We sell ready-built research equipment to robot-learning labs, mostly through dealers. They keep asking for a leader arm for the seven-axis Franka: a small bench-mounted arm that the operator leads by hand, with a trigger for the gripper, while the big arm copies it joint by joint. Expect 200 a year. We're a small assembly workshop, two people with hand tools, and we can't commit to dedicated tooling for this.

It has to match the follower's proportions: 333 mm from floor to shoulder, 316 upper arm, 82.5 elbow offset, 384 forearm, 88 wrist offset. Joint ranges from J1 to J7 are ±166°, ±101°, ±166°, -176° to -4°, ±166°, -1° to 215° and ±166°, and the follower turns at up to 180°/s. The operator sits, so nothing on the arm should ever get further than 600 mm from its shoulder joint. The base gets screwed to a bench and has 100 x 250 mm there. People hold this thing for hours, so keep the whole product under 650 g. Angles should resolve to a quarter of a degree or better.

The trigger works with one finger, comes back by itself and survives a 50 N squeeze, because people do squeeze. When the operator lets go for a moment, the arm should be able to hold its pose, even stretched out. It runs indoors from a 5 V, 15 W desk supply and talks to the computer over one USB cable. Wiring will wear out first, so a lab must be able to swap any cable without taking the arm apart. Some labs will want to take weight off the operator's hand later, so leave them somewhere to attach that.

## Design

**What the hand and the follower ask**

The operator's hand normally carries the arm, so there is no payload. Three cases size it: the arm held stretched out by its own joints, a 50 N squeeze on the trigger, and every joint turning through its range with its wires attached.

**Scale and joint chain**

1. *Half scale.* Angles copy at any scale, so reach and hand feel decide.
   - At half scale the wrist centre reaches √(158² + 41²) + √(192² + 41²) = 360 mm from the shoulder. The tip of the grip adds about 163, giving 523.
   - At two-thirds scale the same sum passes 640 and breaks the 600 limit.
   - At one-third scale each millimetre of hand tremor becomes three at the follower, against two here.
   - The axes therefore stand at 167, 158, 41, 192 and 44 mm.

2. *A bus servo as each joint.* Separate encoders, ball bearings and brakes would turn more freely, but they mean seven small assemblies to build and wire. A 20 x 34 x 23 mm Dynamixel servo is bearing, encoder and holding motor in one. Its torque is off in use. Its encoder gives 360° / 4,096 = 0.09°.

3. *Stronger servos at J2 and J3.*
   - Stretched out, the six servos beyond J2 alone ask 9.81 x (0.023 kg x 0.08 m + 0.018 kg x (0.15 + 0.22 + 0.34 + 0.39 + 0.43 m)) = 0.29 N m. With links, screws and leads I estimate 0.8.
   - The XL330-M288 stalls at 0.52 N m, so it can't hold that. The XC330-M288 gives 0.93 in the same case, on the same bus.
   - J3 asks up to about 0.5. The XL330-M288 would be only 4% below stall there, too little to rest a hold on, so J3 has the XC330-M288 as well, at 5 g and more gear drag in the hand.
   - The other arm joints have the XL330-M288 and ask at most about 0.4, at J4.
   - The faster 77.5:1 version gives only 0.22 N m. That is enough for the trigger, and the lower ratio turns more freely under a finger.

**Links that hold a servo at one end and ride on one at the other**

4. *Printed PLA.* Ten prints an arm is 2,000 a year, which desktop printers can make without tooling. Moulding needs a tool for each shape. Bent sheet would need several pieces for each offset link. PLA is stiff and prints flat. It softens near 60 °C, which is acceptable indoors with the motors off. In a hold they heat their seats, so the control program must end it before a servo gets that hot.

5. *Roll joints stand on the horn; pitch joints are forked.* At J1, J3, J5 and J7 the next link screws to the horn's face. The bush behind it takes the arm's tilt, up to 0.8 N m at J1; its play and wear are to be tested. At J2, J4 and J6 a one-sided link would twist the servo's small output bush, so a fork takes the horn on one side and an idler wheel on the other. The fork is 29.5 wide inside, over a stack of 29. One cheek bears on the horn, and the idler slides out 0.5 to meet the other, so tightening bends neither.

6. *Seats that don't rattle.* Play at a seat would go unseen by the encoder. Servos 2, 4 and 6 stand in seats with 0.3 of room. Small round ribs crush to take it up at the sides, and pads under the screws close it at the faces.

7. *Fluted column and forearm.* Both are 28 round at the horn and 25 x 28 at the servo. Four flutes leave a crossed web 3.25 thick and lead the screwdriver to the horn's screws. They print upright without support, as the column's spring lug has a sloped underside. The price is layers that lie across the bending.

8. *Base.* The plate is 80 x 200 x 9 with four 5 mm holes for M4 screws. The pedestal is printed with it, so no joint lies under the arm's root. Six triangular ribs brace it.

**The trigger under a hard squeeze**

9. *The grip takes the squeeze.* With the finger about 27 mm from the axis, 50 N makes 1.35 N m, six times what the trigger servo can resist. So the lever's back beds on the front of the grip, right behind the finger. Travel is 58°. The gripper is shut at 42°, and the rest is overtravel.

10. *A steel spring returns it.* Using the servo for this would need power all day. A torsion spring round the horn gives 3.3 N at the pad at rest and 6.1 N at the stop. There the wire bears 32 x 6.1 x 27 / (π x 1.1³) = 1,260 MPa, so its grade must be chosen and its fatigue life worked out before release.

**Wires across seven joints**

11. *Outside loops.* The horn has a screw at its centre, so no wire can pass through the axis. Eight three-wire leads chain board and servos. Seven of them cross a joint, each with a loop for its range. At the forks the wires lie flat along the servo's back, under the idler's cheek. Five hook-and-loop straps hold them and open by hand.

12. *Interface board.* It converts USB to the servo bus and guards against a reversed or excessive supply. A rocker switch cuts all eight servos. Reading angles takes 8 x 17 mA = 0.14 A.

13. *Anchors for later balancing.* Pegs, slots and lugs at shoulder and elbow take optional springs. None is fitted.

**Making**

- Base: flat on the bed, supports in the lead channel and counterbores.
- Column and forearm: upright on the foot.
- Upper arm on its back: layers run round the fork. Elbow fork on its plain cheek: layers run round its corner and along the spine.
- Elbow block: top face down, so the screw wells stand upright.
- Wrist bracket and handle: fine layers, with supports.
- Trigger: outer face down, layers along the lever. Tray: floor down.
- Trigger spring: wound from 1.1 mm spring steel wire. Board: FR4, assembled and soldered.
- Bought: eight servos, three idlers, two nylon pilot sleeves, leads, straps and screws.

**Assembly and service**

1. Give each servo its address and centre it.
2. Lower servo 1 into the pedestal and screw it from below. Fit tray and board.
3. Lay a sleeve in horn 1, screw on the column, then fit servo 2 with its idler.
4. Screw servo 3 to the upper arm, slide the fork over servo 2 and screw both cheeks.
5. Go on the same way through elbow block, elbow fork, forearm and wrist bracket. Plug the outgoing leads into servos 4 and 6 before the next fork covers their sockets.
6. Screw the handle to horn 7 through its empty servo seat. Wind the spring between trigger and servo 8, then slide that group in from below.
7. Plug in the other lead ends, set the loops, wrap the straps and screw the base to the bench.

**Check against the brief**

- Proportions: met, within 0.5 mm of half scale.
- Joint ranges: to be tested with leads fitted, at both ends of each axis. J1 to J7 have no stops at the follower's limits, so past them a joint can pull on its lead. Stops must be added at the roll joints, and the control program must keep the follower's commands within its range.
- 180°/s: the slowest arm servo runs at 486°/s unloaded. Gear drag in the hand is to be tested, above all at J2 and J3 with their metal gears.
- 600 mm reach: met, about 523.
- Base 100 x 250: met, 80 x 200.
- Under 650 g: met on an estimate of 555 g, to be weighed.
- Quarter-degree resolution: met, 0.09°.
- Trigger: one finger met, at 6.1 N or less from the spring. Whether the spring overcomes the servo's drag all the way back is to be tested. The 50 N squeeze goes into the grip; to be tested on a print.
- Holding a pose: to be tested. By estimate J2 asks 0.8 of its 0.93 N m and J4 0.4 of its 0.52 with the arm stretched out, and J3 up to 0.5 of its 0.93 with upper arm and forearm both level and square to each other. That is about three to four and a half times their rated torque, so it is for a short pause only. The servos themselves don't end that pause if the operator walks off: one that overheats lets the arm drop, and a coupled follower copies the fall. Before release the control program must therefore uncouple the follower as the hold begins, time the hold, then lower the arm slowly, and couple the follower again only once the arm is back in the follower's pose, or the follower would jump; how long the hold may last is to be found by test. The model contains no control program.
- 5 V, 15 W: met for reading angles, at 0.14 A. Holding stretched out draws just under 3 A by estimate, which leaves no reserve and is to be tested.
- One USB cable: met, one Type-C socket serves the whole bus.
- Cable swaps: met with the arm whole, once elbow and wrist are opened to bare their plugs. The first lead runs under the plate, so the base must come off the bench for it.
- Later balancing: met, anchors at shoulder and elbow.
- 200 a year, no dedicated tooling: tooling met, as prints, spring and board need none of their own. The number isn't shown: hand tools can't make 2,000 prints, so printers or a supplier must be found, and the assembly timed.

Weak spots: the column's posts beside the screw holes are estimated to fail near 1.05 N m, little above the 0.93 at which J2 gives way, and at the end of its travel J2 doesn't give way at all. The slender end of the elbow fork's spine could snap in a knock. The posts need more wall and the spine more than its 4 mm; both then need trying on first prints.

design.py (build123d, millimetres) builds the pieces and their assembly, and ends with product, the parts list, where each made piece names the folder of its shop programs. Its other words: bodies: what moves as one, the first standing still; joins: how the copies of a body hold; joints: a tree, each at 0 in the pose drawn; holds_by: the pair that keeps a setting, or hand, or load; flexible: thin and springy; stops: copies that meet at the end of a range; springs: their two ends; cables: drawn only; order: each copy with the way it comes from, and how far; show: about six seconds of the product at work; stands: false if it is held, hung or bolted down; mounted: what a wall, door or bench holds; yearly: how many are made in a year; spec: the ratings, loads, sizes and flows of such a product; drives: what moves each axis; tools: tool points with their payload. Part 1 of 2:

FILE: design.py
"""Leader arm for a Franka follower: seven hand-guided axes and a trigger, each carried and read by a bus servo."""

import math

from build123d import *


UP = (Align.CENTER, Align.CENTER, Align.MIN)
DOWN = (Align.CENTER, Align.CENTER, Align.MAX)
OVER = Rot(180, 0, 0)

# ---- Axes. In each link's frame z runs along the link, x to the arm's front, y to the board's side.
SHOULDER_HEIGHT = 167
UPPER_ARM = 158
ELBOW_OFFSET = 41
FOREARM = 192
WRIST_OFFSET = 44
POSE = {"J1": 5, "J2": 11.5, "J3": -4.5, "J4": -167.5, "J5": 6, "J6": 179.5, "J7": 9.5, "trigger": 0}
# The limits of J1 to J7 are the follower's. The arm has no stops at them: past them, links and leads end its travel.
# The trigger shuts the follower's gripper at 42; the rest is overtravel to its stop on the grip.
LIMITS = {"J1": (-166, 166), "J2": (-101, 101), "J3": (-166, 166), "J4": (-176, -4), "J5": (-166, 166), "J6": (-1, 215), "J7": (-166, 166), "trigger": (0, 58)}

# ---- Dynamixel XL330 and XC330, which share case, horn and sockets: origin on the axis in the case's front face, horn toward +z, long end toward +x
SERVO_W, SERVO_L, SERVO_H = 20, 34, 23
SERVO_NEAR = 9.5
SERVO_FAR = SERVO_L - SERVO_NEAR
SERVO_MID = SERVO_L / 2 - SERVO_NEAR
CASE_PITCH_X, CASE_PITCH_Y = 30, 16
NEAR_HOLES = [(SERVO_MID - CASE_PITCH_X / 2, s * CASE_PITCH_Y / 2) for s in (1, -1)]
FAR_HOLES = [(SERVO_MID + CASE_PITCH_X / 2, s * CASE_PITCH_Y / 2) for s in (1, -1)]
SERVO_SEAMS = (-3.5, -19.5)
NAMEPLATE_X, NAMEPLATE_L, NAMEPLATE_W = 14, 4.5, 13
HORN_D, HORN_H, HORN_PCD = 16, 3, 12
HORN_GAP = 0.2
HORN_WELL_D, HORN_WELL_DEPTH = 5.1, 1.5  # over the horn's own screw
CASE_WELLS, CASE_WELL_D, CASE_WELL_DEPTH = [(22.8, 4.4), (18.8, -8.3), (-4, 8.3), (-4, -8.3)], 3.8, 1.6  # for the case's own screws
JOURNAL_D, JOURNAL_L, JOURNAL_PLAY = 6, 5, 0.06
PILOT = 1.6  # for 2 mm tapping screws
SOCKET_X, SOCKET_Y, SOCKET_DEPTH = 10, 8, 10
SOCKET_L, SOCKET_W = 10, 4.2

# ---- JST EH bus plug and leads
POLE_PITCH, PIN_D, PIN_L = 2.5, 0.7, 4
PLUG_L, PLUG_W, PLUG_H = 9.5, 3.8, 6.5
PLUG_NOSE_L, PLUG_NOSE_H, PLUG_KEY = 8.7, 4.5, 0.65
PLUG_WAY_L, PLUG_WAY_W = 10.5, 4.8  # where a plug is drawn out through a print
WIRE_D = 1.4

# ---- Fits and screws of the printed links
SEAT_PLAY = 0.3
SEAT_PAD_W, SEAT_PAD_BELOW = 4, 1.5  # pads under the case screws close the seat's play there
CRUSH_RIB_D, CRUSH_RIB_IN = 1.5, 2.25  # round ribs at a seat's sides; their crests flatten as the case goes in
SPIGOT_L, SPIGOT_PLAY = 1.25, 0.2
SLEEVE_D, SLEEVE_BORE, SLEEVE_L, SLEEVE_HOLE_DEPTH = 5, 2.7, 3, 1.5  # M2.5 spacer as a pilot
KEY_W, KEY_T, KEY_H = 11, 1.5, 1.5  # the lip that clocks a servo on its flange
LEAD_IN = 0.5
SCREW_CLEAR, DRIVER_HOLE = 2.3, 4.4
HORN_GRIP, CHEEK_GRIP = 3.25, 2.25  # 6 and 5 mm screws enter 2.75; horn and idler take 3 at most
FLAT_END_LEAD = 0.3  # these screws have no point, so that 2.45 of it is full thread
FLANGE_T = 2.5
FORK_IN = SERVO_H / 2 + HORN_H
FORK_PLAY = 0.5  # one cheek bears on the horn; the idler slides out of its bore by this much to meet the other
CRADLE_H, CRADLE_T, CRADLE_ARC, CRADLE_PLAY = 1.25, 1.1, 120, 0.1  # inside each cheek, round horn and idler
CHEEK_BEVEL = 0.8
FORK_OUT = 18.5
THROAT = 14.5
PEG_D = 10
NECK_D = 20

# ---- Base
PLATE_W, PLATE_T, PLATE_R = 80, 9, 5
PLATE_BACK, PLATE_FRONT = 25.5, -174.5
BOLT_D, BOLT_EDGE = 5, 7.5  # for four M4 screws into the bench
GRID_D, GRID_X, GRID_Y, GRID_FIRST = 2.2, 21, 24, -84.5
WINDOW_W, WINDOW_L, WINDOW_Y = 20, 11, -64
PEDESTAL_TOP, PEDESTAL_WALL = 31, 3
RIB_T, SPINE_RIB_T, RIB_ROOT_R, RIB_Y, FRONT_RIB_END = 4, 5, 1.2, (1, -19.5), -44
CHANNEL_W, CHANNEL_H = 9, 3.5
LEAD_EXIT_X, LEAD_EXIT_FLOOR = -24, 5

# ---- Tray and interface board
BOARD_W, BOARD_L, BOARD_T, BOARD_R, BOARD_Y = 52, 42, 1.6, 2.5, -138.5
BOARD_HOLES = [(sx * 22.8, sy * 17.8) for sx in (-1, 1) for sy in (-1, 1)]
BOARD_HOLE_D = 2.4
TRAY_H, TRAY_WALL, TRAY_FLOOR, TRAY_BOSS_D, TRAY_PILOT = 10, 1.6, 2.5, 6, 1.8
TRAY_SCREWS = [(s * GRID_X / 2, GRID_FIRST - 2 * GRID_Y - BOARD_Y) for s in (-1, 1)]
TRAY_CLEAR = 3
BUS_PITCH, BUS_FIRST, BUS_FOOT = 5.8, -22.8, 6.8
TTL_SOCKETS = [(BUS_FIRST + k * BUS_PITCH, BUS_FOOT + POLE_PITCH) for k in range(3)]
RS485_SOCKETS = [(BUS_FIRST + k * BUS_PITCH, BUS_FOOT + 1.5 * POLE_PITCH) for k in range(3, 6)]
HEADER_W, HEADER_H, HEADER_FLOOR, HEADER_WALL, HEADER_DRILL = 3.8, 6, 1.6, 0.6, 0.95  # JST EH
ROCKER_AT, ROCKER_PINS, ROCKER_DRILL = (-20, -4.6), (0, 5), 1.6
ROCKER_L, ROCKER_W, ROCKER_RIM, ROCKER_DEPTH, ROCKER_TILT = 15, 10.5, 1.5, 9.5, 11
TERMINAL_AT, TERMINAL_PITCH, TERMINAL_DRILL = (-8.8, -13.6), 5, 1.3
TERMINAL_FRONT, TERMINAL_BACK, TERMINAL_H = 4, 3.6, 10
JACK_AT, JACK_PINS, JACK_DRILL = (2, -7.3), [(0, 0), (0, -6), (4.7, -3)], 1.6
JACK_W, JACK_H, JACK_L, JACK_FRONT, JACK_AXIS = 9, 11, 14.5, 13.7, 6.5  # takes a 5.5 x 2.5 barrel plug
CAN_AT, CAN_D, CAN_H = (-8.7, -2.3), 10, 10.2
USB_AT, USB_W, USB_L, USB_H = (14, -17.6), 8.94, 7.3, 3.2  # USB Type-C receptacle

# ---- Column and forearm: one fluted section in two lengths
COLUMN_AXIS = SHOULDER_HEIGHT - PEDESTAL_TOP - HORN_H
FLUTED_D, FLUTED_X, FLUTED_Y, FLUTED_R = 28, 25, 28, 2.5
FLUTED_FOOT, FLUTED_SEAT = 4, 8.5
FLUTE_FRONT_W, FLUTE_SIDE_W, FLUTE_ROOT = 13.5, 10.5, 2.3
TIE_HOLE_D, TIE_HOLE_BELOW = 1.6, 3.5
POST_RELIEF = 4  # off the forearm's walls at the servo's back, where the wrist's cheek passes over the leads
COLUMN_LUG = [(11, 84), (20, 92), (20, 102.5), (17.5, 105), (11, 105)]
COLUMN_LUG_T, SPRING_HOLE_D = 4.5, 1.6

# ---- Upper arm
SERVO_3_FACE = 94
ARM_HALF, ARM_SHELF, ARM_POST = 11, 19.5, (-5, 1)
ARM_WEB_T, ARM_WINDOW = 8, (36, 64)
ARM_PEGS = (26, -31)
ARM_BLOCK_X, ARM_BLOCK_Z, ARM_BLOCK_END = (-11, -4.5), (3.5, 10.5), 28
SPRING_SLOT_W, SPRING_SLOT_DEPTH = 1.5, 6
ARM_BLOCK_WAY = 4  # for screw and driver through the block

# ---- Elbow block
ELBOW_AXIS = UPPER_ARM - SERVO_3_FACE - HORN_H
BLOCK_BOTTOM, BLOCK_TOP, BLOCK_BACK, BLOCK_FRONT, BLOCK_HALF, BLOCK_R = 32, 46, -10.5, 52, 14, 5
BLOCK_WELL_D = 5.5
TAB_END, TAB_W, TAB_T = 59, 8, 3.5
LUG_X, LUG_END, LUG_T = (31.5, 36.5), 26, 5

# ---- Elbow fork
SERVO_5_FACE = 73.5
ELBOW_HALF, ELBOW_BACK, EAR_W, GROOVE_FLOOR = 10, -50, 8, -44
WEB_HALF, WEB_FRONT, SPINE_T, SPINE_BACK = 5.5, -18.5, 4, -55
SPINE_KEY_H, SPINE_GAP = 2.5, 0.7
ELBOW_PEG_END, FINGER_END, FINGER_TOP, FINGER_ROOT = 28, 29, 15, 22
FINGERS = [(-10, -6.5, 0), (-4.5, -0.5, 8)]  # from x, to x, from z

# ---- Wrist bracket
WRIST_AXIS = FOREARM - SERVO_5_FACE - HORN_H
WRIST_DROP, WRIST_HALF, WRIST_THROAT, WRIST_SHOULDER = 28, 9.5, 16, 20
WRIST_OUT = FORK_IN + HORN_GRIP
WRIST_NECK_HALF, WRIST_WAIST, WRIST_NOSE, WRIST_CROOK_R = 4.8, 33, -19.5, 9
WRIST_RELIEF = [(16, 0), (23.5, 10.5), (16, 10.5)]

# ---- Handle and trigger
HANDLE_TOP, HEAD_BOTTOM, HEAD_FRONT, HEAD_BACK, HEAD_HEEL, HEAD_NEAR = -8.5, -34, -31, 11.5, 13.5, 20.5
TRIGGER_X, TRIGGER_Z, SERVO_8_FACE = -15, -23.5, 7
HEAD_FAR = SERVO_8_FACE - SERVO_H - FLANGE_T
HEAD_ARCH = [(-29.5, -23.5), (-22, -17.8), (-12, -15.8), (-5.5, -21), (0, -34)]
GRIP_FRONT = 7
SEAT_DROP = 10.5  # the trigger's servo slides in this far below its seat
GRIP_SIDE = [(GRIP_FRONT + 1, -57, 8), (19.5, -66.5, 8), (62.5, -69.4, 2.5), (63.5, -64, 2.5), (51, -54.3, 15), (26.3, -53, 11), (25.3, -27.7, 11), (58, -21, 3), (55.5, HANDLE_TOP, 3)]  # x, z, radius
GRIP_PLAN, GRIP_PLAN_R = [(5, 12), (18, 12), (30, 7.3), (66, 11)], (8, 2)
GRIP_HOLD = (26, 0, -40)
FINGER_NOTCH_W, FINGER_NOTCH_H = 16, 7
HANDLE_EDGE_R, HEAD_BLEND_R = 1.5, 2.5
TRIGGER_NEAR, TRIGGER_FAR, TRIGGER_PLATE, TRIGGER_HUB_R, TRIGGER_SWEEP_R = 10.5, -12, 5.75, 9.5, 14.4  # across, from the servo's face
BAY_PLAY, BAY_BACK, PAD_GAP = 0.5, 1.5, 1  # round the trigger in its bay, and between the pulled pad and the servo
HEEL_X, HEEL_DEPTH, HEEL_GAP = (-8.3, -5.8), 2, 0.3  # keeps the spring wound against the servo until both are in the handle
TRIGGER_NOSE = [(-17.3, 0), (-17.3, -3.2)]
TRIGGER_FRONT = [(-15, -8.5), (-14.3, -15), (-15.5, -22.5), (-19.6, -30.3), (-25.3, -36.7)]
TRIGGER_TIP = [(-25.4, -40), (-22.7, -41.6)]
TRIGGER_BACK = [(-14.8, -36.8), (-7.5, -30), (-2.8, -22), (0.2, -14.5), (5.2, -7.9)]
SPRING_WIRE, SPRING_R, SPRING_PITCH, SPRING_PRELOAD = 1.1, 9.2, 1.2, 70  # 3.3 N on the pad at rest, 6.1 on the stop
SPRING_START, SPRING_MOVING_LEG, SPRING_HOOK_R, SPRING_HOOK_L, SPRING_ROOM = 1, 9, 2.2, 3, 2.25
SPRING_ANCHOR = Vector(FAR_HOLES[0][0] + 0.2, FAR_HOLES[0][1])  # the fixed leg hooks into this corner hole of the servo
SPRING_FIXED_LEG = math.sqrt(SPRING_ANCHOR.length ** 2 - SPRING_R ** 2)
SPRING_LEAN = math.degrees(math.atan2(SPRING_R, SPRING_FIXED_LEG) - math.atan2(SPRING_ANCHOR.Y, SPRING_ANCHOR.X))
SPRING_WIND = 3.25 * 360 + SPRING_LEAN
SPRING_HOOK_TIP = (SPRING_R, SPRING_FIXED_LEG, -SPRING_HOOK_R - SPRING_HOOK_L)
SPRING_PEG_D, SPRING_PEG_DOWN = 3, 7

# ---- Hook-and-loop straps: height on the link, corner radius, corner centres
STRAP_W, STRAP_T = 15, 2.4
STRAPS = {"column": (46.5, 8, [(-5.1, 5.8), (-5.1, -5.8), (5.1, -5.8), (9, 3), (5.1, 5.8)]),
          "upper arm": (33, 3, [(-8.9, 16.4), (-13, 8), (-8.9, -2.9), (8.9, -2.9), (12, 8), (8.9, 16.4)]),
          "neck": (10.5, 10, [(-1.5, 2.8), (-0.1, 0), (0.1, 0), (2.5, 2.8)]),
          "fork": (21, 2, [(-20.5, 4.3), (-43, 9), (-48, 8), (-53.1, 0.9), (-53.1, -0.9), (-48.5, -4.3), (-20.5, -4.3)]),
          "forearm": (35, 8, [(5.1, 5.8), (-5.1, 5.8), (-5.1, -5.8), (3, -11), (5.1, -5.8)])}


def frame(origin, x_dir, z_dir):
    return Plane(origin=origin, x_dir=x_dir, z_dir=z_dir).location


def across(y):
    """A sketch plane with the link's x and z, at that y. It faces -y."""
    return Plane.XZ.offset(-y)


def box(x, y, z, mode=Mode.ADD):
    """A block between the given limits, in the part that is being built."""
    corner, size = [min(v) for v in (x, y, z)], [abs(v[1] - v[0]) for v in (x, y, z)]
    add(Solid.make_box(*size, Plane(origin=corner)), mode=mode)


# ---- Each servo in the link that holds it, and each horn in the link that it carries
SERVO_IN = {1: frame((0, 0, PEDESTAL_TOP), (0, -1, 0), (0, 0, 1)),
            2: frame((0, -SERVO_H / 2, COLUMN_AXIS), (0, 0, -1), (0, -1, 0)),
            3: frame((0, 0, SERVO_3_FACE), (0, 1, 0), (0, 0, 1)),
            4: frame((ELBOW_OFFSET, -SERVO_H / 2, ELBOW_AXIS), (0, 0, -1), (0, -1, 0)),
            5: frame((-ELBOW_OFFSET, 0, SERVO_5_FACE), (1, 0, 0), (0, 0, 1)),
            6: frame((0, SERVO_H / 2, WRIST_AXIS), (0, 0, -1), (0, 1, 0)),
            7: frame((WRIST_OFFSET, 0, -WRIST_DROP - SERVO_H), (1, 0, 0), (0, 0, -1)),
            8: frame((TRIGGER_X, SERVO_8_FACE, TRIGGER_Z), (1, 0, 0), (0, 1, 0))}
ROLL_HORN = Pos(0, 0, -HORN_H)
FAR_HORN = frame((0, -SERVO_H / 2, 0), (1, 0, 0), (0, -1, 0))
HORN_IN = {1: ROLL_HORN, 2: FAR_HORN, 3: ROLL_HORN, 4: FAR_HORN, 5: ROLL_HORN,
           6: frame((0, SERVO_H / 2, 0), (1, 0, 0), (0, 1, 0)),
           7: frame((0, 0, HORN_H), (1, 1, 0), (0, 0, -1)),
           8: frame((0, 0, 0), (1, 0, 0), (0, 1, 0)) * Rot(0, 0, 110)}
BACK = Pos(0, 0, -SERVO_H) * OVER
IDLER = BACK * Pos(0, 0, FORK_PLAY)
SOCKET = {side: Pos(SOCKET_X, side * SOCKET_Y, SOCKET_DEPTH - SERVO_H) * Rot(0, 180, 0 if side < 0 else 180) for side in (1, -1)}


def wheel_seats(wheel, grip, count=4):
    return [wheel * Rot(0, 0, 90 * k) * Pos(HORN_PCD / 2, 0, HORN_H + grip) for k in range(count)]


def back_seats(servo, holes, grip):
    return [servo * Pos(x, y, -SERVO_H - grip) * OVER for x, y in holes]


def side_seats(servo, half):
    """Two screws into each face of a servo's far end, through walls that stand half apart from its middle."""
    grip = half - SERVO_H / 2
    return [servo * Pos(x, y, grip) for x, y in FAR_HOLES] + back_seats(servo, FAR_HOLES, grip)


# ---- Where the screw heads bear, in the frame of the piece that they pass through
HORN_SEATS = {n: wheel_seats(HORN_IN[n], CHEEK_GRIP if n in (2, 4) else HORN_GRIP, 3 if n == 8 else 4) for n in HORN_IN}
IDLER_SEATS = {n: wheel_seats(HORN_IN[n] * IDLER, CHEEK_GRIP) for n in (2, 4, 6)}
CASE_SEATS = {1: back_seats(SERVO_IN[1], NEAR_HOLES + FAR_HOLES, FLANGE_T),
              2: side_seats(SERVO_IN[2], FLUTED_Y / 2),
              3: back_seats(SERVO_IN[3], NEAR_HOLES + FAR_HOLES, FLANGE_T),
              4: side_seats(SERVO_IN[4], BLOCK_HALF),
              5: back_seats(SERVO_IN[5], NEAR_HOLES + FAR_HOLES, FLANGE_T),
              6: side_seats(SERVO_IN[6], FLUTED_Y / 2),
              7: back_seats(SERVO_IN[7], NEAR_HOLES + FAR_HOLES, FLANGE_T),
              8: back_seats(SERVO_IN[8], NEAR_HOLES + FAR_HOLES, FLANGE_T)}


def screw_holes(seats, grip, reach=0):
    """Clearance holes under the seats, and the way for head and driver above them."""
    for seat in seats:
        add(seat * Pos(0, 0, -grip - 0.1) * Solid.make_cylinder(SCREW_CLEAR / 2, grip + 0.2), mode=Mode.SUBTRACT)
        if reach:
            add(seat * Solid.make_cylinder(DRIVER_HOLE / 2, reach), mode=Mode.SUBTRACT)


def spigot(face, bore):
    """A pilot that centres a link in a horn's well or in the bore of a servo's back."""
    radius = (bore - SPIGOT_PLAY) / 2
    with BuildPart() as pilot:
        Cylinder(radius, SPIGOT_L, align=DOWN)
        chamfer(pilot.edges().sort_by(Axis.Z)[0], LEAD_IN)
    return face * pilot.part


def flange(servo, margin):
    """The plate under a servo's back, notched so that its two plugs can be drawn."""
    with BuildSketch(Plane(servo * Pos(0, 0, -SERVO_H))) as plate:
        with Locations((SERVO_MID, 0)):
            RectangleRounded(SERVO_L + 2 * margin, SERVO_W + 2 * margin, 2)
        with Locations(*[(SOCKET_X, s * (SOCKET_Y + 2)) for s in (1, -1)]):
            Rectangle(PLUG_WAY_L, PLUG_WAY_W + 4, mode=Mode.SUBTRACT)
    return plate.sketch


def flared_mouth(x, y, z, way=1):
    """The lead-in round the mouth of a servo's seat, which opens at height z."""
    with BuildPart() as mouth:
        with BuildSketch(Plane.XY.offset(z - way * LEAD_IN)):
            with Locations((sum(x) / 2, sum(y) / 2)):
                Rectangle(x[1] - x[0], y[1] - y[0])
        with BuildSketch(Plane.XY.offset(z)):
            with Locations((sum(x) / 2, sum(y) / 2)):
                Rectangle(x[1] - x[0] + 2 * LEAD_IN, y[1] - y[0] + 2 * LEAD_IN)
        loft()
    return mouth.part


def servo_key(servo):
    """A low lip on a flange, along the servo's near end."""
    inner = -SERVO_NEAR - SEAT_PLAY / 2
    with BuildPart() as key:
        with BuildSketch(Plane.XZ):
            Polygon((inner - KEY_T, -FLANGE_T), (inner + KEY_T, -FLANGE_T), (inner + KEY_T, 0), (inner, 0), (inner, KEY_H - LEAD_IN), (inner - LEAD_IN, KEY_H), (inner - KEY_T, KEY_H), align=None)
        extrude(amount=KEY_W / 2, both=True)
    return servo * Pos(0, 0, -SERVO_H) * key.part


def end_seat(servo, depth):
    """The room for a servo's far end. Crush ribs take up the play at its sides, so that it can't rock; pads under the four screws touch it, so that no screw bends a wall."""
    play, gripped = SEAT_PLAY / 2, (SERVO_FAR - depth + SEAT_PAD_BELOW, SERVO_FAR)
    with BuildPart() as room:
        box((SERVO_FAR - depth, SERVO_FAR), (-SERVO_W / 2 - play, SERVO_W / 2 + play), (-SERVO_H - play, play))
        for side in (1, -1):
            hole = side * CASE_PITCH_Y / 2
            for face, out in ((0, 1), (-SERVO_H, -1)):
                box(gripped, (hole - SEAT_PAD_W / 2, hole + SEAT_PAD_W / 2), (face, face + out * play), Mode.SUBTRACT)
                with Locations((gripped[0], side * (SERVO_W + CRUSH_RIB_D) / 2, face - out * CRUSH_RIB_IN)):
                    Cylinder(CRUSH_RIB_D / 2, depth, rotation=(0, 90, 0), align=UP, mode=Mode.SUBTRACT)
    return servo * room.part


def fork_gap(radius, throat, idler_side):
    """The room between a fork's cheeks, with its throat toward +z. Their inner edges are bevelled, to slide over horn and idler and to wipe a stray wire aside.
    A cradle on each cheek stops and centres the fork on its wheel."""
    faces = {-idler_side: -idler_side * FORK_IN, idler_side: idler_side * (FORK_IN + FORK_PLAY)}
    seat = HORN_D / 2 + CRADLE_PLAY
    with BuildPart() as gap:
        box((-radius - 1, radius + 1), list(faces.values()), (-radius - 1, throat))
        with BuildSketch() as bevels:
            for side, face in faces.items():
                Polygon((radius - CHEEK_BEVEL, face), (radius + CHEEK_BEVEL, face + 2 * side * CHEEK_BEVEL), (radius + CHEEK_BEVEL, face), align=None)
        revolve(axis=Axis.Y, revolution_arc=180)
        for turn in (0, 180):
            extrude(Rot(0, turn, 0) * bevels.sketch, amount=throat, dir=(0, 0, 1))
        with BuildSketch(Plane.XY.rotated((0, 270 - CRADLE_ARC / 2, 0))):
            for side, face in faces.items():
                Polygon((seat, face), (seat, face - side * CRADLE_H), (seat + CRADLE_T, face - side * CRADLE_H), (seat + CRADLE_T + CRADLE_H, face), align=None)
        revolve(axis=Axis.Y, revolution_arc=CRADLE_ARC, mode=Mode.SUBTRACT)
    return gap.part


# ======== Printed pieces

def make_base():
    half = SERVO_W / 2 + SEAT_PLAY / 2
    seat_x, seat_y = (-half, half), (-SERVO_FAR - SEAT_PLAY / 2, SERVO_NEAR + SEAT_PLAY / 2)
    floor, wall = PEDESTAL_TOP - SERVO_H, SERVO_W / 2 + PEDESTAL_WALL
    lead_y = (-SOCKET_X - PLUG_WAY_L / 2, -SOCKET_X + PLUG_WAY_L / 2)
    front, back, side, end = -SERVO_FAR - PEDESTAL_WALL, SERVO_NEAR + PEDESTAL_WALL, PLATE_W / 2 - 0.5, PLATE_BACK - 0.5
    with BuildPart() as pedestal:  # two sockets with six triangular ribs; the servo's sides and plugs lie open between them
        with BuildSketch(Plane.XY.offset(PLATE_T)) as plan:
            with Locations((0, (front + back) / 2)):
                Rectangle(2 * wall, back - front)
            with Locations(*[(0, y) for y in RIB_Y]):
                Rectangle(PLATE_W, RIB_T)
            with Locations((0, (FRONT_RIB_END + end) / 2)):
                Rectangle(SPINE_RIB_T, end - FRONT_RIB_END + 1)
            fillet(plan.vertices().filter_by(lambda v: (abs(v.X) < wall + 0.1 and front + 0.1 < v.Y < back - 0.1) or (abs(v.X) < wall - 0.1 and front - 0.1 < v.Y < back + 0.1)), RIB_ROOT_R)
        extrude(amount=PEDESTAL_TOP - PLATE_T)
        with BuildSketch(across(0)):
            Polygon((-side, PLATE_T), (side, PLATE_T), (wall + RIB_ROOT_R, PEDESTAL_TOP), (-wall - RIB_ROOT_R, PEDESTAL_TOP), align=None)
        extrude(amount=-PLATE_FRONT, both=True, mode=Mode.INTERSECT)
        with BuildSketch(Plane.YZ):
            Polygon((FRONT_RIB_END, PLATE_T), (end, PLATE_T), (back + RIB_ROOT_R, PEDESTAL_TOP), (front - RIB_ROOT_R, PEDESTAL_TOP), align=None)
        extrude(amount=PLATE_W, both=True, mode=Mode.INTERSECT)
        box((-PLATE_W / 2, PLATE_W / 2), (RIB_Y[1] + RIB_T / 2, RIB_Y[0] - RIB_T / 2), (PLATE_T, PEDESTAL_TOP), Mode.SUBTRACT)
    with BuildPart() as base:
        with BuildSketch():
            with Locations((0, (PLATE_BACK + PLATE_FRONT) / 2)):
                RectangleRounded(PLATE_W, PLATE_BACK - PLATE_FRONT, PLATE_R)
        extrude(amount=PLATE_T)
        chamfer(base.edges().group_by(Axis.Z)[0] + base.edges().group_by(Axis.Z)[-1], 0.4)
        add(pedestal.part)
        box(seat_x, seat_y, (floor, PEDESTAL_TOP), Mode.SUBTRACT)
        add(flared_mouth(seat_x, seat_y, PEDESTAL_TOP), mode=Mode.SUBTRACT)
        with BuildSketch():
            with Locations((0, (PLATE_BACK + PLATE_FRONT) / 2)):
                with GridLocations(PLATE_W - 2 * BOLT_EDGE, PLATE_BACK - PLATE_FRONT - 2 * BOLT_EDGE, 2, 2):
                    Circle(BOLT_D / 2)
            with Locations((0, GRID_FIRST - 1.5 * GRID_Y)):
                with GridLocations(GRID_X, GRID_Y, 4, 4):
                    Circle(GRID_D / 2)
            with Locations((0, WINDOW_Y)):
                RectangleRounded(WINDOW_W, WINDOW_L, 2)
        extrude(amount=PLATE_T, mode=Mode.SUBTRACT)
        # the first lead runs under the plate from the window to the servo's back
        box((-CHANNEL_W / 2, CHANNEL_W / 2), (WINDOW_Y, lead_y[0]), (0, CHANNEL_H), Mode.SUBTRACT)
        box((-CHANNEL_W / 2, SOCKET_Y + PLUG_WAY_W / 2), (lead_y[0] - 3.5, lead_y[1]), (0, floor), Mode.SUBTRACT)
        # the second lead leaves between two ribs
        box((LEAD_EXIT_X, -SOCKET_Y + PLUG_WAY_W / 2), lead_y, (LEAD_EXIT_FLOOR, PLATE_T), Mode.SUBTRACT)
        screw_holes(CASE_SEATS[1], FLANGE_T, floor)
    return base.part


def make_tray():
    with BuildPart() as tray:
        with BuildSketch():
            RectangleRounded(BOARD_W, BOARD_L, BOARD_R)
        extrude(amount=TRAY_H)
        chamfer(tray.edges().group_by(Axis.Z)[0], 0.4)
        with BuildSketch(Plane.XY.offset(TRAY_FLOOR)):  # room for the soldered pins
            Rectangle(BOARD_W - 2 * TRAY_WALL, BOARD_L - 2 * TRAY_WALL)
            with Locations(*BOARD_HOLES):
                RectangleRounded(TRAY_BOSS_D, TRAY_BOSS_D, 1.2, mode=Mode.SUBTRACT)
        extrude(amount=TRAY_H, mode=Mode.SUBTRACT)
        with Locations(*[(x, y, TRAY_H) for x, y in BOARD_HOLES]):
            CounterSinkHole(TRAY_PILOT / 2, TRAY_PILOT / 2 + 0.3, TRAY_H - 1.2, 90)
        with Locations(*[(x, y, TRAY_FLOOR) for x, y in TRAY_SCREWS]):
            Hole(TRAY_CLEAR / 2)
    return tray.part


def fluted_link(axis, servo, horn_seats, case_seats):
    """Round at the horn, square round the next servo. Four flutes leave a crossed web and lead the driver to the horn's screws."""
    floor = axis - SERVO_FAR
    top, square_from = floor + FLUTED_SEAT, floor - 2 * TIE_HOLE_BELOW
    seat_x, seat_y = [(-(size + SEAT_PLAY) / 2, (size + SEAT_PLAY) / 2) for size in (SERVO_W, SERVO_H)]
    with BuildPart() as link:
        with BuildSketch():
            with BuildLine():
                for quarter in range(0, 360, 90):
                    CenterArc((0, 0), FLUTED_D / 2, quarter - 15, 30)
                    CenterArc((0, 0), FLUTED_D / 2, quarter + 15, 60)
            make_face()
        with BuildSketch(Plane.XY.offset(square_from)) as square:
            RectangleRounded(FLUTED_X, FLUTED_Y, FLUTED_R)
        loft(ruled=True)
        extrude(square.sketch, amount=top - square_from)
        with BuildSketch(Plane.XY.offset(FLUTED_FOOT)):
            for turn, width in ((0, FLUTE_FRONT_W), (90, FLUTE_SIDE_W), (180, FLUTE_FRONT_W), (270, FLUTE_SIDE_W)):
                half = width / 2
                Polygon((FLUTE_ROOT, 0), (FLUTE_ROOT + half, -half), (FLUTED_D, -half), (FLUTED_D, half), (FLUTE_ROOT + half, half), align=None, rotation=turn)
        extrude(amount=top, mode=Mode.SUBTRACT)
        add(end_seat(servo, FLUTED_SEAT), mode=Mode.SUBTRACT)
        add(flared_mouth(seat_x, seat_y, top), mode=Mode.SUBTRACT)
        with Locations(*[(s * CASE_PITCH_Y / 2, 0, floor - TIE_HOLE_BELOW) for s in (1, -1)]):
            Cylinder(TIE_HOLE_D / 2, FLUTED_Y, rotation=(90, 0, 0), mode=Mode.SUBTRACT)
        with Locations(*[(0, s * 10, floor - TIE_HOLE_BELOW - 2) for s in (1, -1)]):
            Cylinder(TIE_HOLE_D / 2, FLUTED_X, rotation=(0, 90, 0), mode=Mode.SUBTRACT)
        with BuildSketch(Plane.XZ):  # for the pilot sleeve, which leaves the foot flat; the pointed roof needs no support
            bore = HORN_WELL_D / 2
            Polygon((0, 0), (bore + LEAD_IN, 0), (bore, LEAD_IN), (bore, SLEEVE_HOLE_DEPTH), (0, SLEEVE_HOLE_DEPTH + bore), align=None)
        revolve(axis=Axis.Z, mode=Mode.SUBTRACT)
        screw_holes(horn_seats, HORN_GRIP, 1)
        screw_holes(case_seats, (FLUTED_Y - SERVO_H) / 2)
    return link.part


def make_column():
    with BuildPart() as column:
        with BuildSketch(Plane.YZ.offset(FLUTE_SIDE_W / 2)):  # anchor for a shoulder spring
            Polygon(*COLUMN_LUG, align=None)
        extrude(amount=COLUMN_LUG_T)
        with Locations((FLUTE_SIDE_W / 2 + COLUMN_LUG_T / 2, COLUMN_LUG[1][0], COLUMN_LUG[1][1] + 2.5)):
            Cylinder(SPRING_HOLE_D / 2, 10, rotation=(90, 0, 0), mode=Mode.SUBTRACT)
        add(fluted_link(COLUMN_AXIS, SERVO_IN[2], HORN_SEATS[1], CASE_SEATS[2]))
    return column.part


def make_forearm():
    top = WRIST_AXIS - SERVO_FAR + FLUTED_SEAT
    with BuildPart() as forearm:
        add(fluted_link(WRIST_AXIS, SERVO_IN[6], HORN_SEATS[5], CASE_SEATS[6]))
        box((-FLUTED_X / 2, FLUTED_X / 2), (-FLUTED_Y / 2, -SERVO_H / 2 + LEAD_IN), (top - POST_RELIEF, top), Mode.SUBTRACT)
    return forearm.part


def make_upper_arm():
    under = SERVO_3_FACE - SERVO_H - FLANGE_T
    with BuildPart() as arm:
        with BuildSketch(across(0)):
            Circle(ARM_HALF)
            Rectangle(2 * ARM_HALF, ARM_SHELF, align=(Align.CENTER, Align.MIN))
        extrude(amount=FORK_OUT, both=True)
        add(fork_gap(ARM_HALF, THROAT, 1), mode=Mode.SUBTRACT)
        with BuildSketch(Plane.XY.offset(ARM_SHELF)):  # an H: post, web and wall
            with Locations((0, sum(ARM_POST) / 2)):
                RectangleRounded(2 * ARM_HALF, ARM_POST[1] - ARM_POST[0], 2)
            with Locations((0, (FORK_IN + FORK_OUT) / 2)):
                Rectangle(2 * ARM_HALF, FORK_OUT - FORK_IN)
            with Locations((0, (ARM_POST[1] + FORK_IN) / 2)):
                Rectangle(ARM_WEB_T, FORK_IN - ARM_POST[1])
        extrude(amount=under - ARM_SHELF)
        with BuildSketch(Plane.YZ):
            with Locations(((ARM_POST[1] + FORK_IN) / 2 + 1, sum(ARM_WINDOW) / 2)):
                SlotOverall(ARM_WINDOW[1] - ARM_WINDOW[0], FORK_IN - ARM_POST[1] - 4, rotation=90)
        extrude(amount=ARM_HALF, both=True, mode=Mode.SUBTRACT)
        extrude(flange(SERVO_IN[3], ARM_HALF - SERVO_W / 2), amount=-FLANGE_T)
        add(spigot(SERVO_IN[3] * BACK, JOURNAL_D))
        add(servo_key(SERVO_IN[3]))
        # mandrels and a slotted block for a shoulder spring; none is fitted
        for end in ARM_PEGS:
            with BuildSketch(across(math.copysign(FORK_OUT, end))):
                Circle(PEG_D / 2)
            extrude(amount=abs(end) - FORK_OUT, dir=(0, end, 0))
        box(ARM_BLOCK_X, (FORK_OUT, ARM_BLOCK_END), ARM_BLOCK_Z)
        slot = sum(ARM_BLOCK_Z) / 2
        box(ARM_BLOCK_X, (ARM_BLOCK_END - SPRING_SLOT_DEPTH, ARM_BLOCK_END), (slot - SPRING_SLOT_W / 2, slot + SPRING_SLOT_W / 2), Mode.SUBTRACT)
        screw_holes(HORN_SEATS[2] + IDLER_SEATS[2], CHEEK_GRIP, 20)
        screw_holes(CASE_SEATS[3], FLANGE_T, under - THROAT + 1)
        with Locations((-CASE_PITCH_Y / 2, FAR_HOLES[0][0], ARM_BLOCK_Z[0])):
            Cylinder(ARM_BLOCK_WAY / 2, ARM_BLOCK_Z[1] - ARM_BLOCK_Z[0], align=UP, mode=Mode.SUBTRACT)
    return arm.part


def make_elbow_block():
    floor = ELBOW_AXIS - SERVO_FAR
    seat_x = (ELBOW_OFFSET - (SERVO_W + SEAT_PLAY) / 2, BLOCK_FRONT + 1)
    seat_y = (-(SERVO_H + SEAT_PLAY) / 2, (SERVO_H + SEAT_PLAY) / 2)
    with BuildPart() as block:
        with BuildSketch(Plane.XY.offset(BLOCK_BOTTOM)) as plan:
            with Locations((BLOCK_BACK, 0)):
                Rectangle(BLOCK_FRONT - BLOCK_BACK, 2 * BLOCK_HALF, align=(Align.MIN, Align.CENTER))
            fillet(plan.vertices().group_by(Axis.X)[0], BLOCK_R)
        extrude(amount=BLOCK_TOP - BLOCK_BOTTOM)
        chamfer(block.edges().filter_by(Axis.Y).group_by(Axis.X)[-1].sort_by(Axis.Z)[-1], 3)
        Cylinder(NECK_D / 2, BLOCK_BOTTOM, align=UP)
        chamfer(block.edges().sort_by(Axis.Z)[0], LEAD_IN)
        with BuildSketch(Plane.XY.offset(BLOCK_BOTTOM)) as tab:  # the fork meets this tab just past the elbow's fold
            with Locations((BLOCK_FRONT - 1, 0)):
                Rectangle(TAB_END - BLOCK_FRONT + 1, TAB_W, align=(Align.MIN, Align.CENTER))
                Rectangle(1, 2 * BLOCK_HALF, align=(Align.MIN, Align.CENTER))
            fillet(tab.vertices().filter_by(lambda v: abs(v.Y) < TAB_W), 3)
        extrude(amount=TAB_T)
        with BuildSketch(Plane.XY.offset(BLOCK_TOP)) as lug:  # anchor for an elbow spring
            with Locations((sum(LUG_X) / 2, BLOCK_HALF - 1)):
                Rectangle(LUG_X[1] - LUG_X[0], LUG_END - BLOCK_HALF + 1, align=(Align.CENTER, Align.MIN))
                Rectangle(16, 1, align=(Align.CENTER, Align.MIN))
            fillet(lug.vertices().filter_by(lambda v: LUG_X[0] - 0.1 < v.X < LUG_X[1] + 0.1 and v.Y < BLOCK_HALF + 1), 3)
            with Locations(*[(sum(LUG_X) / 2, LUG_END - y) for y in (2.5, 7.5)]):
                Circle(SPRING_HOLE_D / 2, mode=Mode.SUBTRACT)
        extrude(amount=-LUG_T)
        add(end_seat(SERVO_IN[4], BLOCK_TOP - floor), mode=Mode.SUBTRACT)
        box((ELBOW_OFFSET + SERVO_W / 2, seat_x[1]), seat_y, (floor, BLOCK_TOP), Mode.SUBTRACT)
        add(flared_mouth(seat_x, seat_y, BLOCK_TOP), mode=Mode.SUBTRACT)
        add(spigot(Pos(), HORN_WELL_D))
        screw_holes(HORN_SEATS[3], HORN_GRIP, BLOCK_TOP)
        with Locations((0, 0, BLOCK_TOP)):
            with PolarLocations(HORN_PCD / 2, 4):
                Hole(BLOCK_WELL_D / 2, BLOCK_TOP - BLOCK_BOTTOM - 3)
        screw_holes(CASE_SEATS[4], BLOCK_HALF - SERVO_H / 2)
    return block.part


def make_elbow_fork():
    under = SERVO_5_FACE - SERVO_H - FLANGE_T
    with BuildPart() as fork:
        with BuildSketch(Plane.XY.offset(-ELBOW_HALF)) as plan:  # two round-topped ears, with a groove beside each for the leads
            with Locations((ELBOW_BACK, 0)):
                Rectangle(-ELBOW_BACK, 2 * FORK_OUT, align=(Align.MIN, Align.CENTER))
                Rectangle(GROOVE_FLOOR - ELBOW_BACK, 2 * (FORK_OUT - EAR_W), align=(Align.MIN, Align.CENTER), mode=Mode.SUBTRACT)
            fillet(plan.vertices().group_by(Axis.X)[0], EAR_W / 2 - 0.5)
        extrude(amount=2 * ELBOW_HALF)
        Cylinder(ELBOW_HALF, 2 * FORK_OUT, rotation=(90, 0, 0))
        add(Rot(0, -90, 0) * fork_gap(ELBOW_HALF, THROAT, 1), mode=Mode.SUBTRACT)
        with BuildSketch(Plane.XY.offset(-ELBOW_HALF)) as web:
            with Locations((ELBOW_BACK, 0)):
                Rectangle(WEB_FRONT - ELBOW_BACK, 2 * WEB_HALF, align=(Align.MIN, Align.CENTER))
            fillet(web.vertices().group_by(Axis.X)[0], 2.5)
        extrude(amount=under + ELBOW_HALF)
        extrude(flange(SERVO_IN[5], 0.5), amount=-FLANGE_T)
        add(spigot(SERVO_IN[5] * BACK, JOURNAL_D))
        box((SPINE_BACK, ELBOW_BACK), (-SPINE_T / 2, SPINE_T / 2), (-ELBOW_HALF, under))
        for gap, top in ((SEAT_PLAY, under + FLANGE_T + SPINE_KEY_H), (SPINE_GAP, SERVO_5_FACE)):
            box((SPINE_BACK, -ELBOW_OFFSET - SERVO_NEAR - gap), (-SPINE_T / 2, SPINE_T / 2), (under, top))
        # a mandrel and two fingers for an elbow spring; none is fitted
        with BuildSketch(across(FORK_OUT)):
            Circle(PEG_D / 2)
        extrude(amount=FORK_OUT - ELBOW_PEG_END)
        for x0, x1, z0 in FINGERS:
            box((x0, x1), (FORK_IN + 1.5, FINGER_END), (z0, FINGER_TOP))
        box((FINGERS[0][0], FINGERS[1][1]), (FORK_IN + 1.5, FINGER_ROOT), (FINGERS[1][2], FINGER_TOP))
        screw_holes(HORN_SEATS[4] + IDLER_SEATS[4], CHEEK_GRIP, 20)
        screw_holes(CASE_SEATS[5], FLANGE_T, under + ELBOW_HALF)
    return fork.part


def make_wrist_bracket():
    inner, outer, under = WRIST_OFFSET - SERVO_NEAR, WRIST_OFFSET + SERVO_FAR, FLANGE_T - WRIST_DROP
    with BuildPart() as bracket:
        with BuildSketch(across(0)) as side:
            Polygon((0, WRIST_HALF), (0, -WRIST_HALF), (inner, -WRIST_HALF), (inner, under), (outer, under), (outer, WRIST_NOSE), (WRIST_SHOULDER, WRIST_HALF), align=None)
            fillet(side.vertices().sort_by_distance((inner, -WRIST_HALF, 0))[0], WRIST_CROOK_R)
            Circle(WRIST_HALF)
        extrude(amount=WRIST_OUT, both=True)
        with BuildSketch() as plan:
            edge = [(-WRIST_SHOULDER, WRIST_OUT), (WRIST_SHOULDER + 1, WRIST_OUT), (WRIST_WAIST, WRIST_NECK_HALF), (outer + 1, WRIST_NECK_HALF)]
            Polygon(*[(x, -y) for x, y in edge], *edge[::-1], align=None)
            fillet(plan.vertices().filter_by(lambda v: abs(v.X - WRIST_WAIST) < 0.1), 8)
        extrude(amount=WRIST_DROP, both=True, mode=Mode.INTERSECT)
        add(Rot(0, 90, 0) * fork_gap(WRIST_HALF, WRIST_THROAT, -1), mode=Mode.SUBTRACT)
        with BuildSketch(across(FORK_IN)):  # room for the forearm's end with the wrist bent right back
            Polygon(*WRIST_RELIEF, align=None)
        extrude(amount=2 * FORK_IN + FORK_PLAY, mode=Mode.SUBTRACT)
        extrude(flange(SERVO_IN[7], 0.3), amount=-FLANGE_T)
        add(spigot(SERVO_IN[7] * BACK, JOURNAL_D))
        add(servo_key(SERVO_IN[7]))
        screw_holes(HORN_SEATS[6], HORN_GRIP)
        screw_holes(IDLER_SEATS[6], CHEEK_GRIP, 5)
        screw_holes(CASE_SEATS[7], FLANGE_T, WRIST_DROP + WRIST_HALF)
    return bracket.part


def trigger_outline():
    with BuildSketch() as side:
        with BuildLine():
            Polyline(TRIGGER_BACK[-1], (0, 0), *TRIGGER_NOSE)
            Spline(TRIGGER_NOSE[-1], *TRIGGER_FRONT)
            Spline(TRIGGER_FRONT[-1], *TRIGGER_TIP, tangents=[(-0.7, -0.7), (1, 0.2)])
            Spline(TRIGGER_TIP[-1], *TRIGGER_BACK)
        make_face()
        Circle(TRIGGER_HUB_R)
    return side.sketch


def make_handle():
    roof = TRIGGER_Z + (SERVO_W + SEAT_PLAY) / 2
    seat_x = (TRIGGER_X - SERVO_NEAR - SEAT_PLAY / 2, TRIGGER_X + SERVO_FAR + SEAT_PLAY / 2)
    seat_y = (SERVO_8_FACE - SERVO_H, SERVO_8_FACE + SPRING_ROOM)
    bay_y = SERVO_8_FACE + TRIGGER_NEAR + BAY_PLAY
    pulled = Pos(TRIGGER_X, TRIGGER_Z) * Rot(0, 0, LIMITS["trigger"][1]) * trigger_outline()
    with BuildPart() as handle:
        with BuildSketch(across(HEAD_NEAR)) as side:  # the grip: a spur over the hand, a hollow for the web of the thumb, a horn under it
            Polygon(*[(x, z) for x, z, radius in GRIP_SIDE], (GRIP_FRONT, HANDLE_TOP), align=None)
            for x, z, radius in GRIP_SIDE:
                fillet(side.vertices().sort_by_distance((x, z, 0))[0], radius)
        extrude(amount=2 * HEAD_NEAR)
        with BuildSketch() as plan:
            Polygon(*[(x, -y) for x, y in GRIP_PLAN], *GRIP_PLAN[::-1], align=None)
            for (x, y), radius in zip(GRIP_PLAN[1:], GRIP_PLAN_R):
                fillet(plan.vertices().filter_by(lambda v: abs(v.X - x) < 0.1), radius)
        extrude(amount=-100, mode=Mode.INTERSECT)
        with BuildSketch(across(HEAD_NEAR)):  # the head round the trigger's servo
            Polygon((HEAD_FRONT, HANDLE_TOP), (HEAD_FRONT, HEAD_BOTTOM), (HEAD_HEEL, HEAD_BOTTOM), (HEAD_BACK, HANDLE_TOP), align=None)
        extrude(amount=HEAD_NEAR - HEAD_FAR)
        flanks = handle.edges().filter_by(lambda e: HEAD_BACK < e.center().X < HEAD_HEEL and HEAD_BOTTOM + 1 < e.center().Z < HANDLE_TOP - 1)
        fillet(flanks.sort_by(Axis.Y)[1:3], HEAD_BLEND_R)
        fillet(handle.edges().filter_by(lambda e: abs(e.center().Z - HEAD_BOTTOM) > 0.01), HANDLE_EDGE_R)
        with BuildSketch(Plane.XZ):  # the neck
            Polygon((0, 0), (0, HANDLE_TOP), (NECK_D / 2 + 1, HANDLE_TOP), (NECK_D / 2 - 0.5, HANDLE_TOP + 1.5), (NECK_D / 2 - 0.5, -LEAD_IN), (NECK_D / 2 - 1, 0), align=None)
        revolve(axis=Axis.Z)
        # the servo's seat and the trigger's bay are open underneath
        box(seat_x, seat_y, (HEAD_BOTTOM - SEAT_DROP, roof), Mode.SUBTRACT)
        add(flared_mouth((seat_x[0], 0), seat_y, HEAD_BOTTOM, -1), mode=Mode.SUBTRACT)
        with BuildSketch(across(bay_y)):
            Polygon((seat_x[0] - 0.6, roof), (seat_x[0] - 0.6, HEAD_BOTTOM), (BAY_BACK, HEAD_BOTTOM), (HEAD_ARCH[3][0] + 1, HEAD_ARCH[3][1] - 2), (HEAD_ARCH[3][0] + 1, roof), align=None)
        extrude(amount=bay_y - SERVO_8_FACE, mode=Mode.SUBTRACT)
        with BuildSketch(across(bay_y)):  # the pull stop: the trigger's back beds on the grip's front, right behind the finger
            add(pulled)
        extrude(amount=TRIGGER_NEAR - TRIGGER_FAR + 2 * BAY_PLAY, mode=Mode.SUBTRACT)
        box((HEAD_FRONT, seat_x[0]), (seat_y[0], HEAD_NEAR), (HEAD_BOTTOM, TRIGGER_Z), Mode.SUBTRACT)  # the trigger's nose stops under this ledge
        with BuildSketch(across(HEAD_NEAR)):
            with BuildLine():
                Polyline(HEAD_ARCH[1], HEAD_ARCH[0], (HEAD_ARCH[0][0], HEAD_BOTTOM), HEAD_ARCH[4], HEAD_ARCH[3])
                ThreePointArc(*HEAD_ARCH[1:4])
            make_face()
        extrude(amount=HEAD_NEAR - bay_y, mode=Mode.SUBTRACT)
        with BuildSketch(across(HEAD_FAR)):  # the last plug sits in the servo's lower socket, open to a finger from below and through this notch
            with Locations((TRIGGER_X + SOCKET_X, HEAD_BOTTOM)):
                RectangleRounded(FINGER_NOTCH_W, 2 * FINGER_NOTCH_H, 3)
        extrude(amount=-FLANGE_T, mode=Mode.SUBTRACT)
        add(spigot(OVER, HORN_WELL_D))
        screw_holes(HORN_SEATS[7], HORN_GRIP, -roof)
        screw_holes(CASE_SEATS[8], FLANGE_T)
    return handle.part


def make_trigger():
    with BuildPart() as trigger:
        with BuildSketch(across(TRIGGER_NEAR)):
            add(trigger_outline())
        extrude(amount=TRIGGER_NEAR - TRIGGER_FAR)
        with BuildSketch(across(TRIGGER_PLATE)):  # the finger pad swings round the servo's end and under it
            Circle(TRIGGER_SWEEP_R)
            Rectangle(SERVO_FAR, SERVO_W + 2 * PAD_GAP, rotation=-LIMITS["trigger"][1], align=(Align.MIN, Align.CENTER))
        extrude(amount=TRIGGER_PLATE - TRIGGER_FAR, mode=Mode.SUBTRACT)
        with BuildSketch(across(TRIGGER_PLATE)):
            Circle(HORN_D / 2)
        extrude(amount=TRIGGER_PLATE - HORN_H)
        with BuildSketch(across(TRIGGER_PLATE)):  # the spring's leg bears on this peg
            with Locations((-SPRING_R - (SPRING_WIRE + SPRING_PEG_D) / 2, -SPRING_PEG_DOWN)):
                Circle(SPRING_PEG_D / 2)
                Rectangle(SPRING_PEG_D, SPRING_PEG_D, align=(Align.MAX, Align.CENTER))
        extrude(amount=TRIGGER_PLATE - 1)
        box(HEEL_X, (-HEEL_DEPTH, TRIGGER_PLATE), (-TRIGGER_SWEEP_R, -SERVO_W / 2 - HEEL_GAP))
        add(spigot(HORN_IN[8] * Pos(0, 0, HORN_H), HORN_WELL_D))
        screw_holes(HORN_SEATS[8], HORN_GRIP, TRIGGER_NEAR)
    return trigger.part

def make_trigger_spring():
    """A torsion spring round the horn, with its coil along z. It starts at the hook that stands in the servo's case."""
    rise = SPRING_PITCH * SPRING_WIND / 360
    with BuildPart() as spring:
        with BuildLine() as path:
            coil = Helix(SPRING_PITCH, rise, SPRING_R, lefthand=True)
            FilletPolyline(SPRING_HOOK_TIP, (SPRING_R, SPRING_FIXED_LEG, 0), (SPRING_R, 2 * SPRING_WIRE, 0), radius=SPRING_HOOK_R)
            Spline((SPRING_R, 2 * SPRING_WIRE, 0), coil @ 0, tangents=[(0, -1, 0), coil % 0])
            Line(coil @ 1, coil @ 1 + (coil % 1) * SPRING_MOVING_LEG)
        with BuildSketch(Plane(SPRING_HOOK_TIP)):
            Circle(SPRING_WIRE / 2)
        sweep(path=path.wire())
    return spring.part


# ======== Interface board

def pole_row(poles):
    return [(k - (poles - 1) / 2) * POLE_PITCH for k in range(poles)]


def make_board():
    with BuildPart() as board:
        with BuildSketch():
            RectangleRounded(BOARD_W, BOARD_L, BOARD_R)
            for drill, places in ((BOARD_HOLE_D, BOARD_HOLES),
                                  (HEADER_DRILL, [(x, y + along) for sockets, poles in ((TTL_SOCKETS, 3), (RS485_SOCKETS, 4)) for x, y in sockets for along in pole_row(poles)]),
                                  (ROCKER_DRILL, [(ROCKER_AT[0], ROCKER_AT[1] - along) for along in ROCKER_PINS]),
                                  (TERMINAL_DRILL, [(TERMINAL_AT[0] + s * TERMINAL_PITCH / 2, TERMINAL_AT[1]) for s in (-1, 1)]),
                                  (JACK_DRILL, [(JACK_AT[0] + x, JACK_AT[1] + y) for x, y in JACK_PINS])):
                with Locations(*places):
                    Circle(drill / 2, mode=Mode.SUBTRACT)
        extrude(amount=BOARD_T)
    return board.part


def bus_header(poles):
    length = (poles + 1) * POLE_PITCH
    with BuildPart() as header:
        Box(length, HEADER_W, HEADER_H, align=UP)
        with Locations((0, -HEADER_WALL, HEADER_FLOOR)):  # the open side keys the plug
            Box(length - 2 * HEADER_WALL, HEADER_W, HEADER_H, align=UP, mode=Mode.SUBTRACT)
        with Locations(*[(x, 0, -3.2) for x in pole_row(poles)]):
            Cylinder(PIN_D / 2, 3.2 + HEADER_FLOOR + PIN_L, align=UP)
    return header.part


def make_ttl_socket():
    return bus_header(3)


def make_rs485_socket():
    return bus_header(4)


def make_rocker_housing():
    with BuildPart() as housing:
        with Locations((0, 0, ROCKER_DEPTH)):
            Box(ROCKER_L, ROCKER_W, ROCKER_RIM, align=UP)
        fillet(housing.edges().filter_by(Axis.Z), 1)
        chamfer(housing.faces().sort_by(Axis.Z)[-1].edges(), 0.5)
        Box(ROCKER_L - 1.8, ROCKER_W - 2.3, ROCKER_DEPTH, align=UP)
        with Locations((0, 0, ROCKER_DEPTH - 4)):
            Box(ROCKER_L - 3.8, ROCKER_W - 3.7, ROCKER_DEPTH, align=UP, mode=Mode.SUBTRACT)
        with Locations((0, 0, ROCKER_DEPTH + ROCKER_RIM / 2)):
            Cylinder(0.65, ROCKER_W - 2.8, rotation=(90, 0, 0), mode=Mode.SUBTRACT)
        with Locations(*[(x, 0) for x in ROCKER_PINS]):
            Box(0.6, 1.2, 4, align=DOWN)
    return housing.part


def make_rocker():
    reach, slope = ROCKER_L / 2 - 2.05, math.tan(math.radians(ROCKER_TILT))
    with BuildPart() as rocker:
        with BuildSketch(Plane.XZ):
            Circle(reach)
            Polygon((0, 1), (-reach, 1 + reach * slope), (-reach, -2), (reach, -2), (reach, 1 + reach * slope), align=None, mode=Mode.INTERSECT)
        extrude(amount=ROCKER_W / 2 - 2, both=True)
        Cylinder(0.6, ROCKER_W - 2.9, rotation=(90, 0, 0))
    return rocker.part


def make_terminal_housing():
    with BuildPart() as housing:
        with BuildSketch(Plane.YZ):
            Polygon((-TERMINAL_FRONT, 0), (TERMINAL_BACK, 0), (TERMINAL_BACK, 6.4), (TERMINAL_BACK - 0.4, TERMINAL_H), (1.4 - TERMINAL_FRONT, TERMINAL_H), (-TERMINAL_FRONT, 6.4), align=None)
        extrude(amount=TERMINAL_PITCH, both=True)
        with GridLocations(TERMINAL_PITCH, 1, 2, 1):
            with Locations((0, -TERMINAL_FRONT, 1.2)):
                Box(3.8, TERMINAL_FRONT + 2.4, 5.2, align=(Align.CENTER, Align.MIN, Align.MIN), mode=Mode.SUBTRACT)
            with Locations((0, 0, 6)):
                Cylinder(1.9, TERMINAL_H, align=UP, mode=Mode.SUBTRACT)
            Cylinder(0.55, 4, mode=Mode.SUBTRACT)
    return housing.part


def make_terminal_clamp():
    with BuildPart() as clamp:
        with Locations((0, 0, 1.2)):
            Box(3.8, 4.8, 5.2, align=UP)
            Cylinder(0.5, 5, align=DOWN)
        with Locations((0, 0, 2)):
            Box(2.4, 6, 3.2, align=UP, mode=Mode.SUBTRACT)
        with Locations((0, 0, 6.4)):
            Cylinder(1.8, 3.2, align=UP)
        with Locations((0, 0, 9.6)):
            Box(4, 0.6, 1.6, rotation=(0, 0, 35), mode=Mode.SUBTRACT)
    return clamp.part


def make_barrel_jack():
    with BuildPart() as jack:
        with BuildSketch(across(-JACK_FRONT)):
            Rectangle(JACK_W, JACK_AXIS, align=(Align.CENTER, Align.MIN))
            with Locations((0, JACK_AXIS)):
                Circle(4)
        extrude(amount=-JACK_L)
        box((-JACK_W / 2, JACK_W / 2), (-JACK_FRONT, 3.5 - JACK_FRONT), (0, JACK_H))
        with BuildSketch(across(-JACK_FRONT)):
            with Locations((0, JACK_AXIS)):
                Circle(3.2)
                Circle(1.2, mode=Mode.SUBTRACT)
        extrude(amount=-9.5, mode=Mode.SUBTRACT)
        with Locations(*JACK_PINS):
            Box(0.8, 1.2, 7)
    return jack.part


def make_can_capacitor():
    with BuildPart() as can:
        Box(CAN_D + 0.3, CAN_D + 0.3, 1.2, align=UP)
        chamfer(can.edges().filter_by(Axis.Z), 1.2)
        Cylinder(CAN_D / 2, CAN_H, align=UP)
        fillet(can.edges().sort_by(Axis.Z)[-1], 0.5)
    return can.part


def make_usb_socket():
    with BuildPart() as socket:
        with BuildSketch(across(-USB_L / 2)):
            with Locations((0, USB_H / 2)):
                SlotOverall(USB_W, USB_H)
        extrude(amount=-USB_L)
        with BuildSketch(across(-USB_L / 2)):
            with Locations((0, USB_H / 2)):
                SlotOverall(8.34, 2.56)
                Rectangle(6.7, 0.7, mode=Mode.SUBTRACT)
        extrude(amount=-6.2, mode=Mode.SUBTRACT)
    return socket.part


# ======== Bought pieces of the arm

def make_servo_case():
    with BuildPart() as case:
        with BuildSketch():
            with Locations((SERVO_MID, 0)):
                RectangleRounded(SERVO_L, SERVO_W, 1.2)
        extrude(amount=-SERVO_H)
        for z in SERVO_SEAMS:
            with BuildSketch(Plane.XY.offset(z)):
                with Locations((SERVO_MID, 0)):
                    Rectangle(SERVO_L + 1, SERVO_W + 1)
                    RectangleRounded(SERVO_L - 0.4, SERVO_W - 0.4, 1, mode=Mode.SUBTRACT)
            extrude(amount=0.25, mode=Mode.SUBTRACT)
        with Locations(*NEAR_HOLES, *FAR_HOLES):
            CounterSinkHole(PILOT / 2, PILOT / 2 + 0.3, SERVO_H, 90)
        with Locations(*CASE_WELLS):  # the wells break through the sides; a cross-recessed head stands in each
            Cylinder(CASE_WELL_D / 2, CASE_WELL_DEPTH, align=DOWN, mode=Mode.SUBTRACT)
        with Locations(*[(x, y, -CASE_WELL_DEPTH) for x, y in CASE_WELLS]):
            Cylinder(1.4, 1, align=UP)
            with Locations(Pos(0, 0, 1), Pos(0, 0, 1) * Rot(0, 0, 90)):
                Box(1.8, 0.4, 0.6, align=DOWN, mode=Mode.SUBTRACT)
        with BuildSketch():  # recess of the type plate
            with Locations((NAMEPLATE_X, 0)):
                RectangleRounded(NAMEPLATE_L, NAMEPLATE_W, 0.6)
        extrude(amount=-0.3, mode=Mode.SUBTRACT)
        with Locations(Pos(), BACK):
            Cylinder(JOURNAL_D / 2, JOURNAL_L + 0.3, align=DOWN, mode=Mode.SUBTRACT)
        with Locations(*SOCKET.values()):
            Box(SOCKET_L, SOCKET_W, SOCKET_DEPTH, align=UP, mode=Mode.SUBTRACT)
            with Locations(*[(x, 0) for x in pole_row(3)]):
                Cylinder(PIN_D / 2, PIN_L, align=UP)
    return case.part


def make_servo_wheel():
    """Horn and idler have the same face: 16 across, four pilots on a 12 circle."""
    with BuildPart() as wheel:
        with Locations((0, 0, HORN_H)):
            Cylinder(HORN_D / 2, HORN_H - HORN_GAP, align=DOWN)
            chamfer(wheel.edges().sort_by(Axis.Z)[-1], 0.3)
            with PolarLocations(HORN_PCD / 2, 4):
                Hole(PILOT / 2)
            Cylinder((JOURNAL_D - JOURNAL_PLAY) / 2, HORN_H + JOURNAL_L, align=DOWN)
            Hole(HORN_WELL_D / 2, HORN_WELL_DEPTH)
    return wheel.part
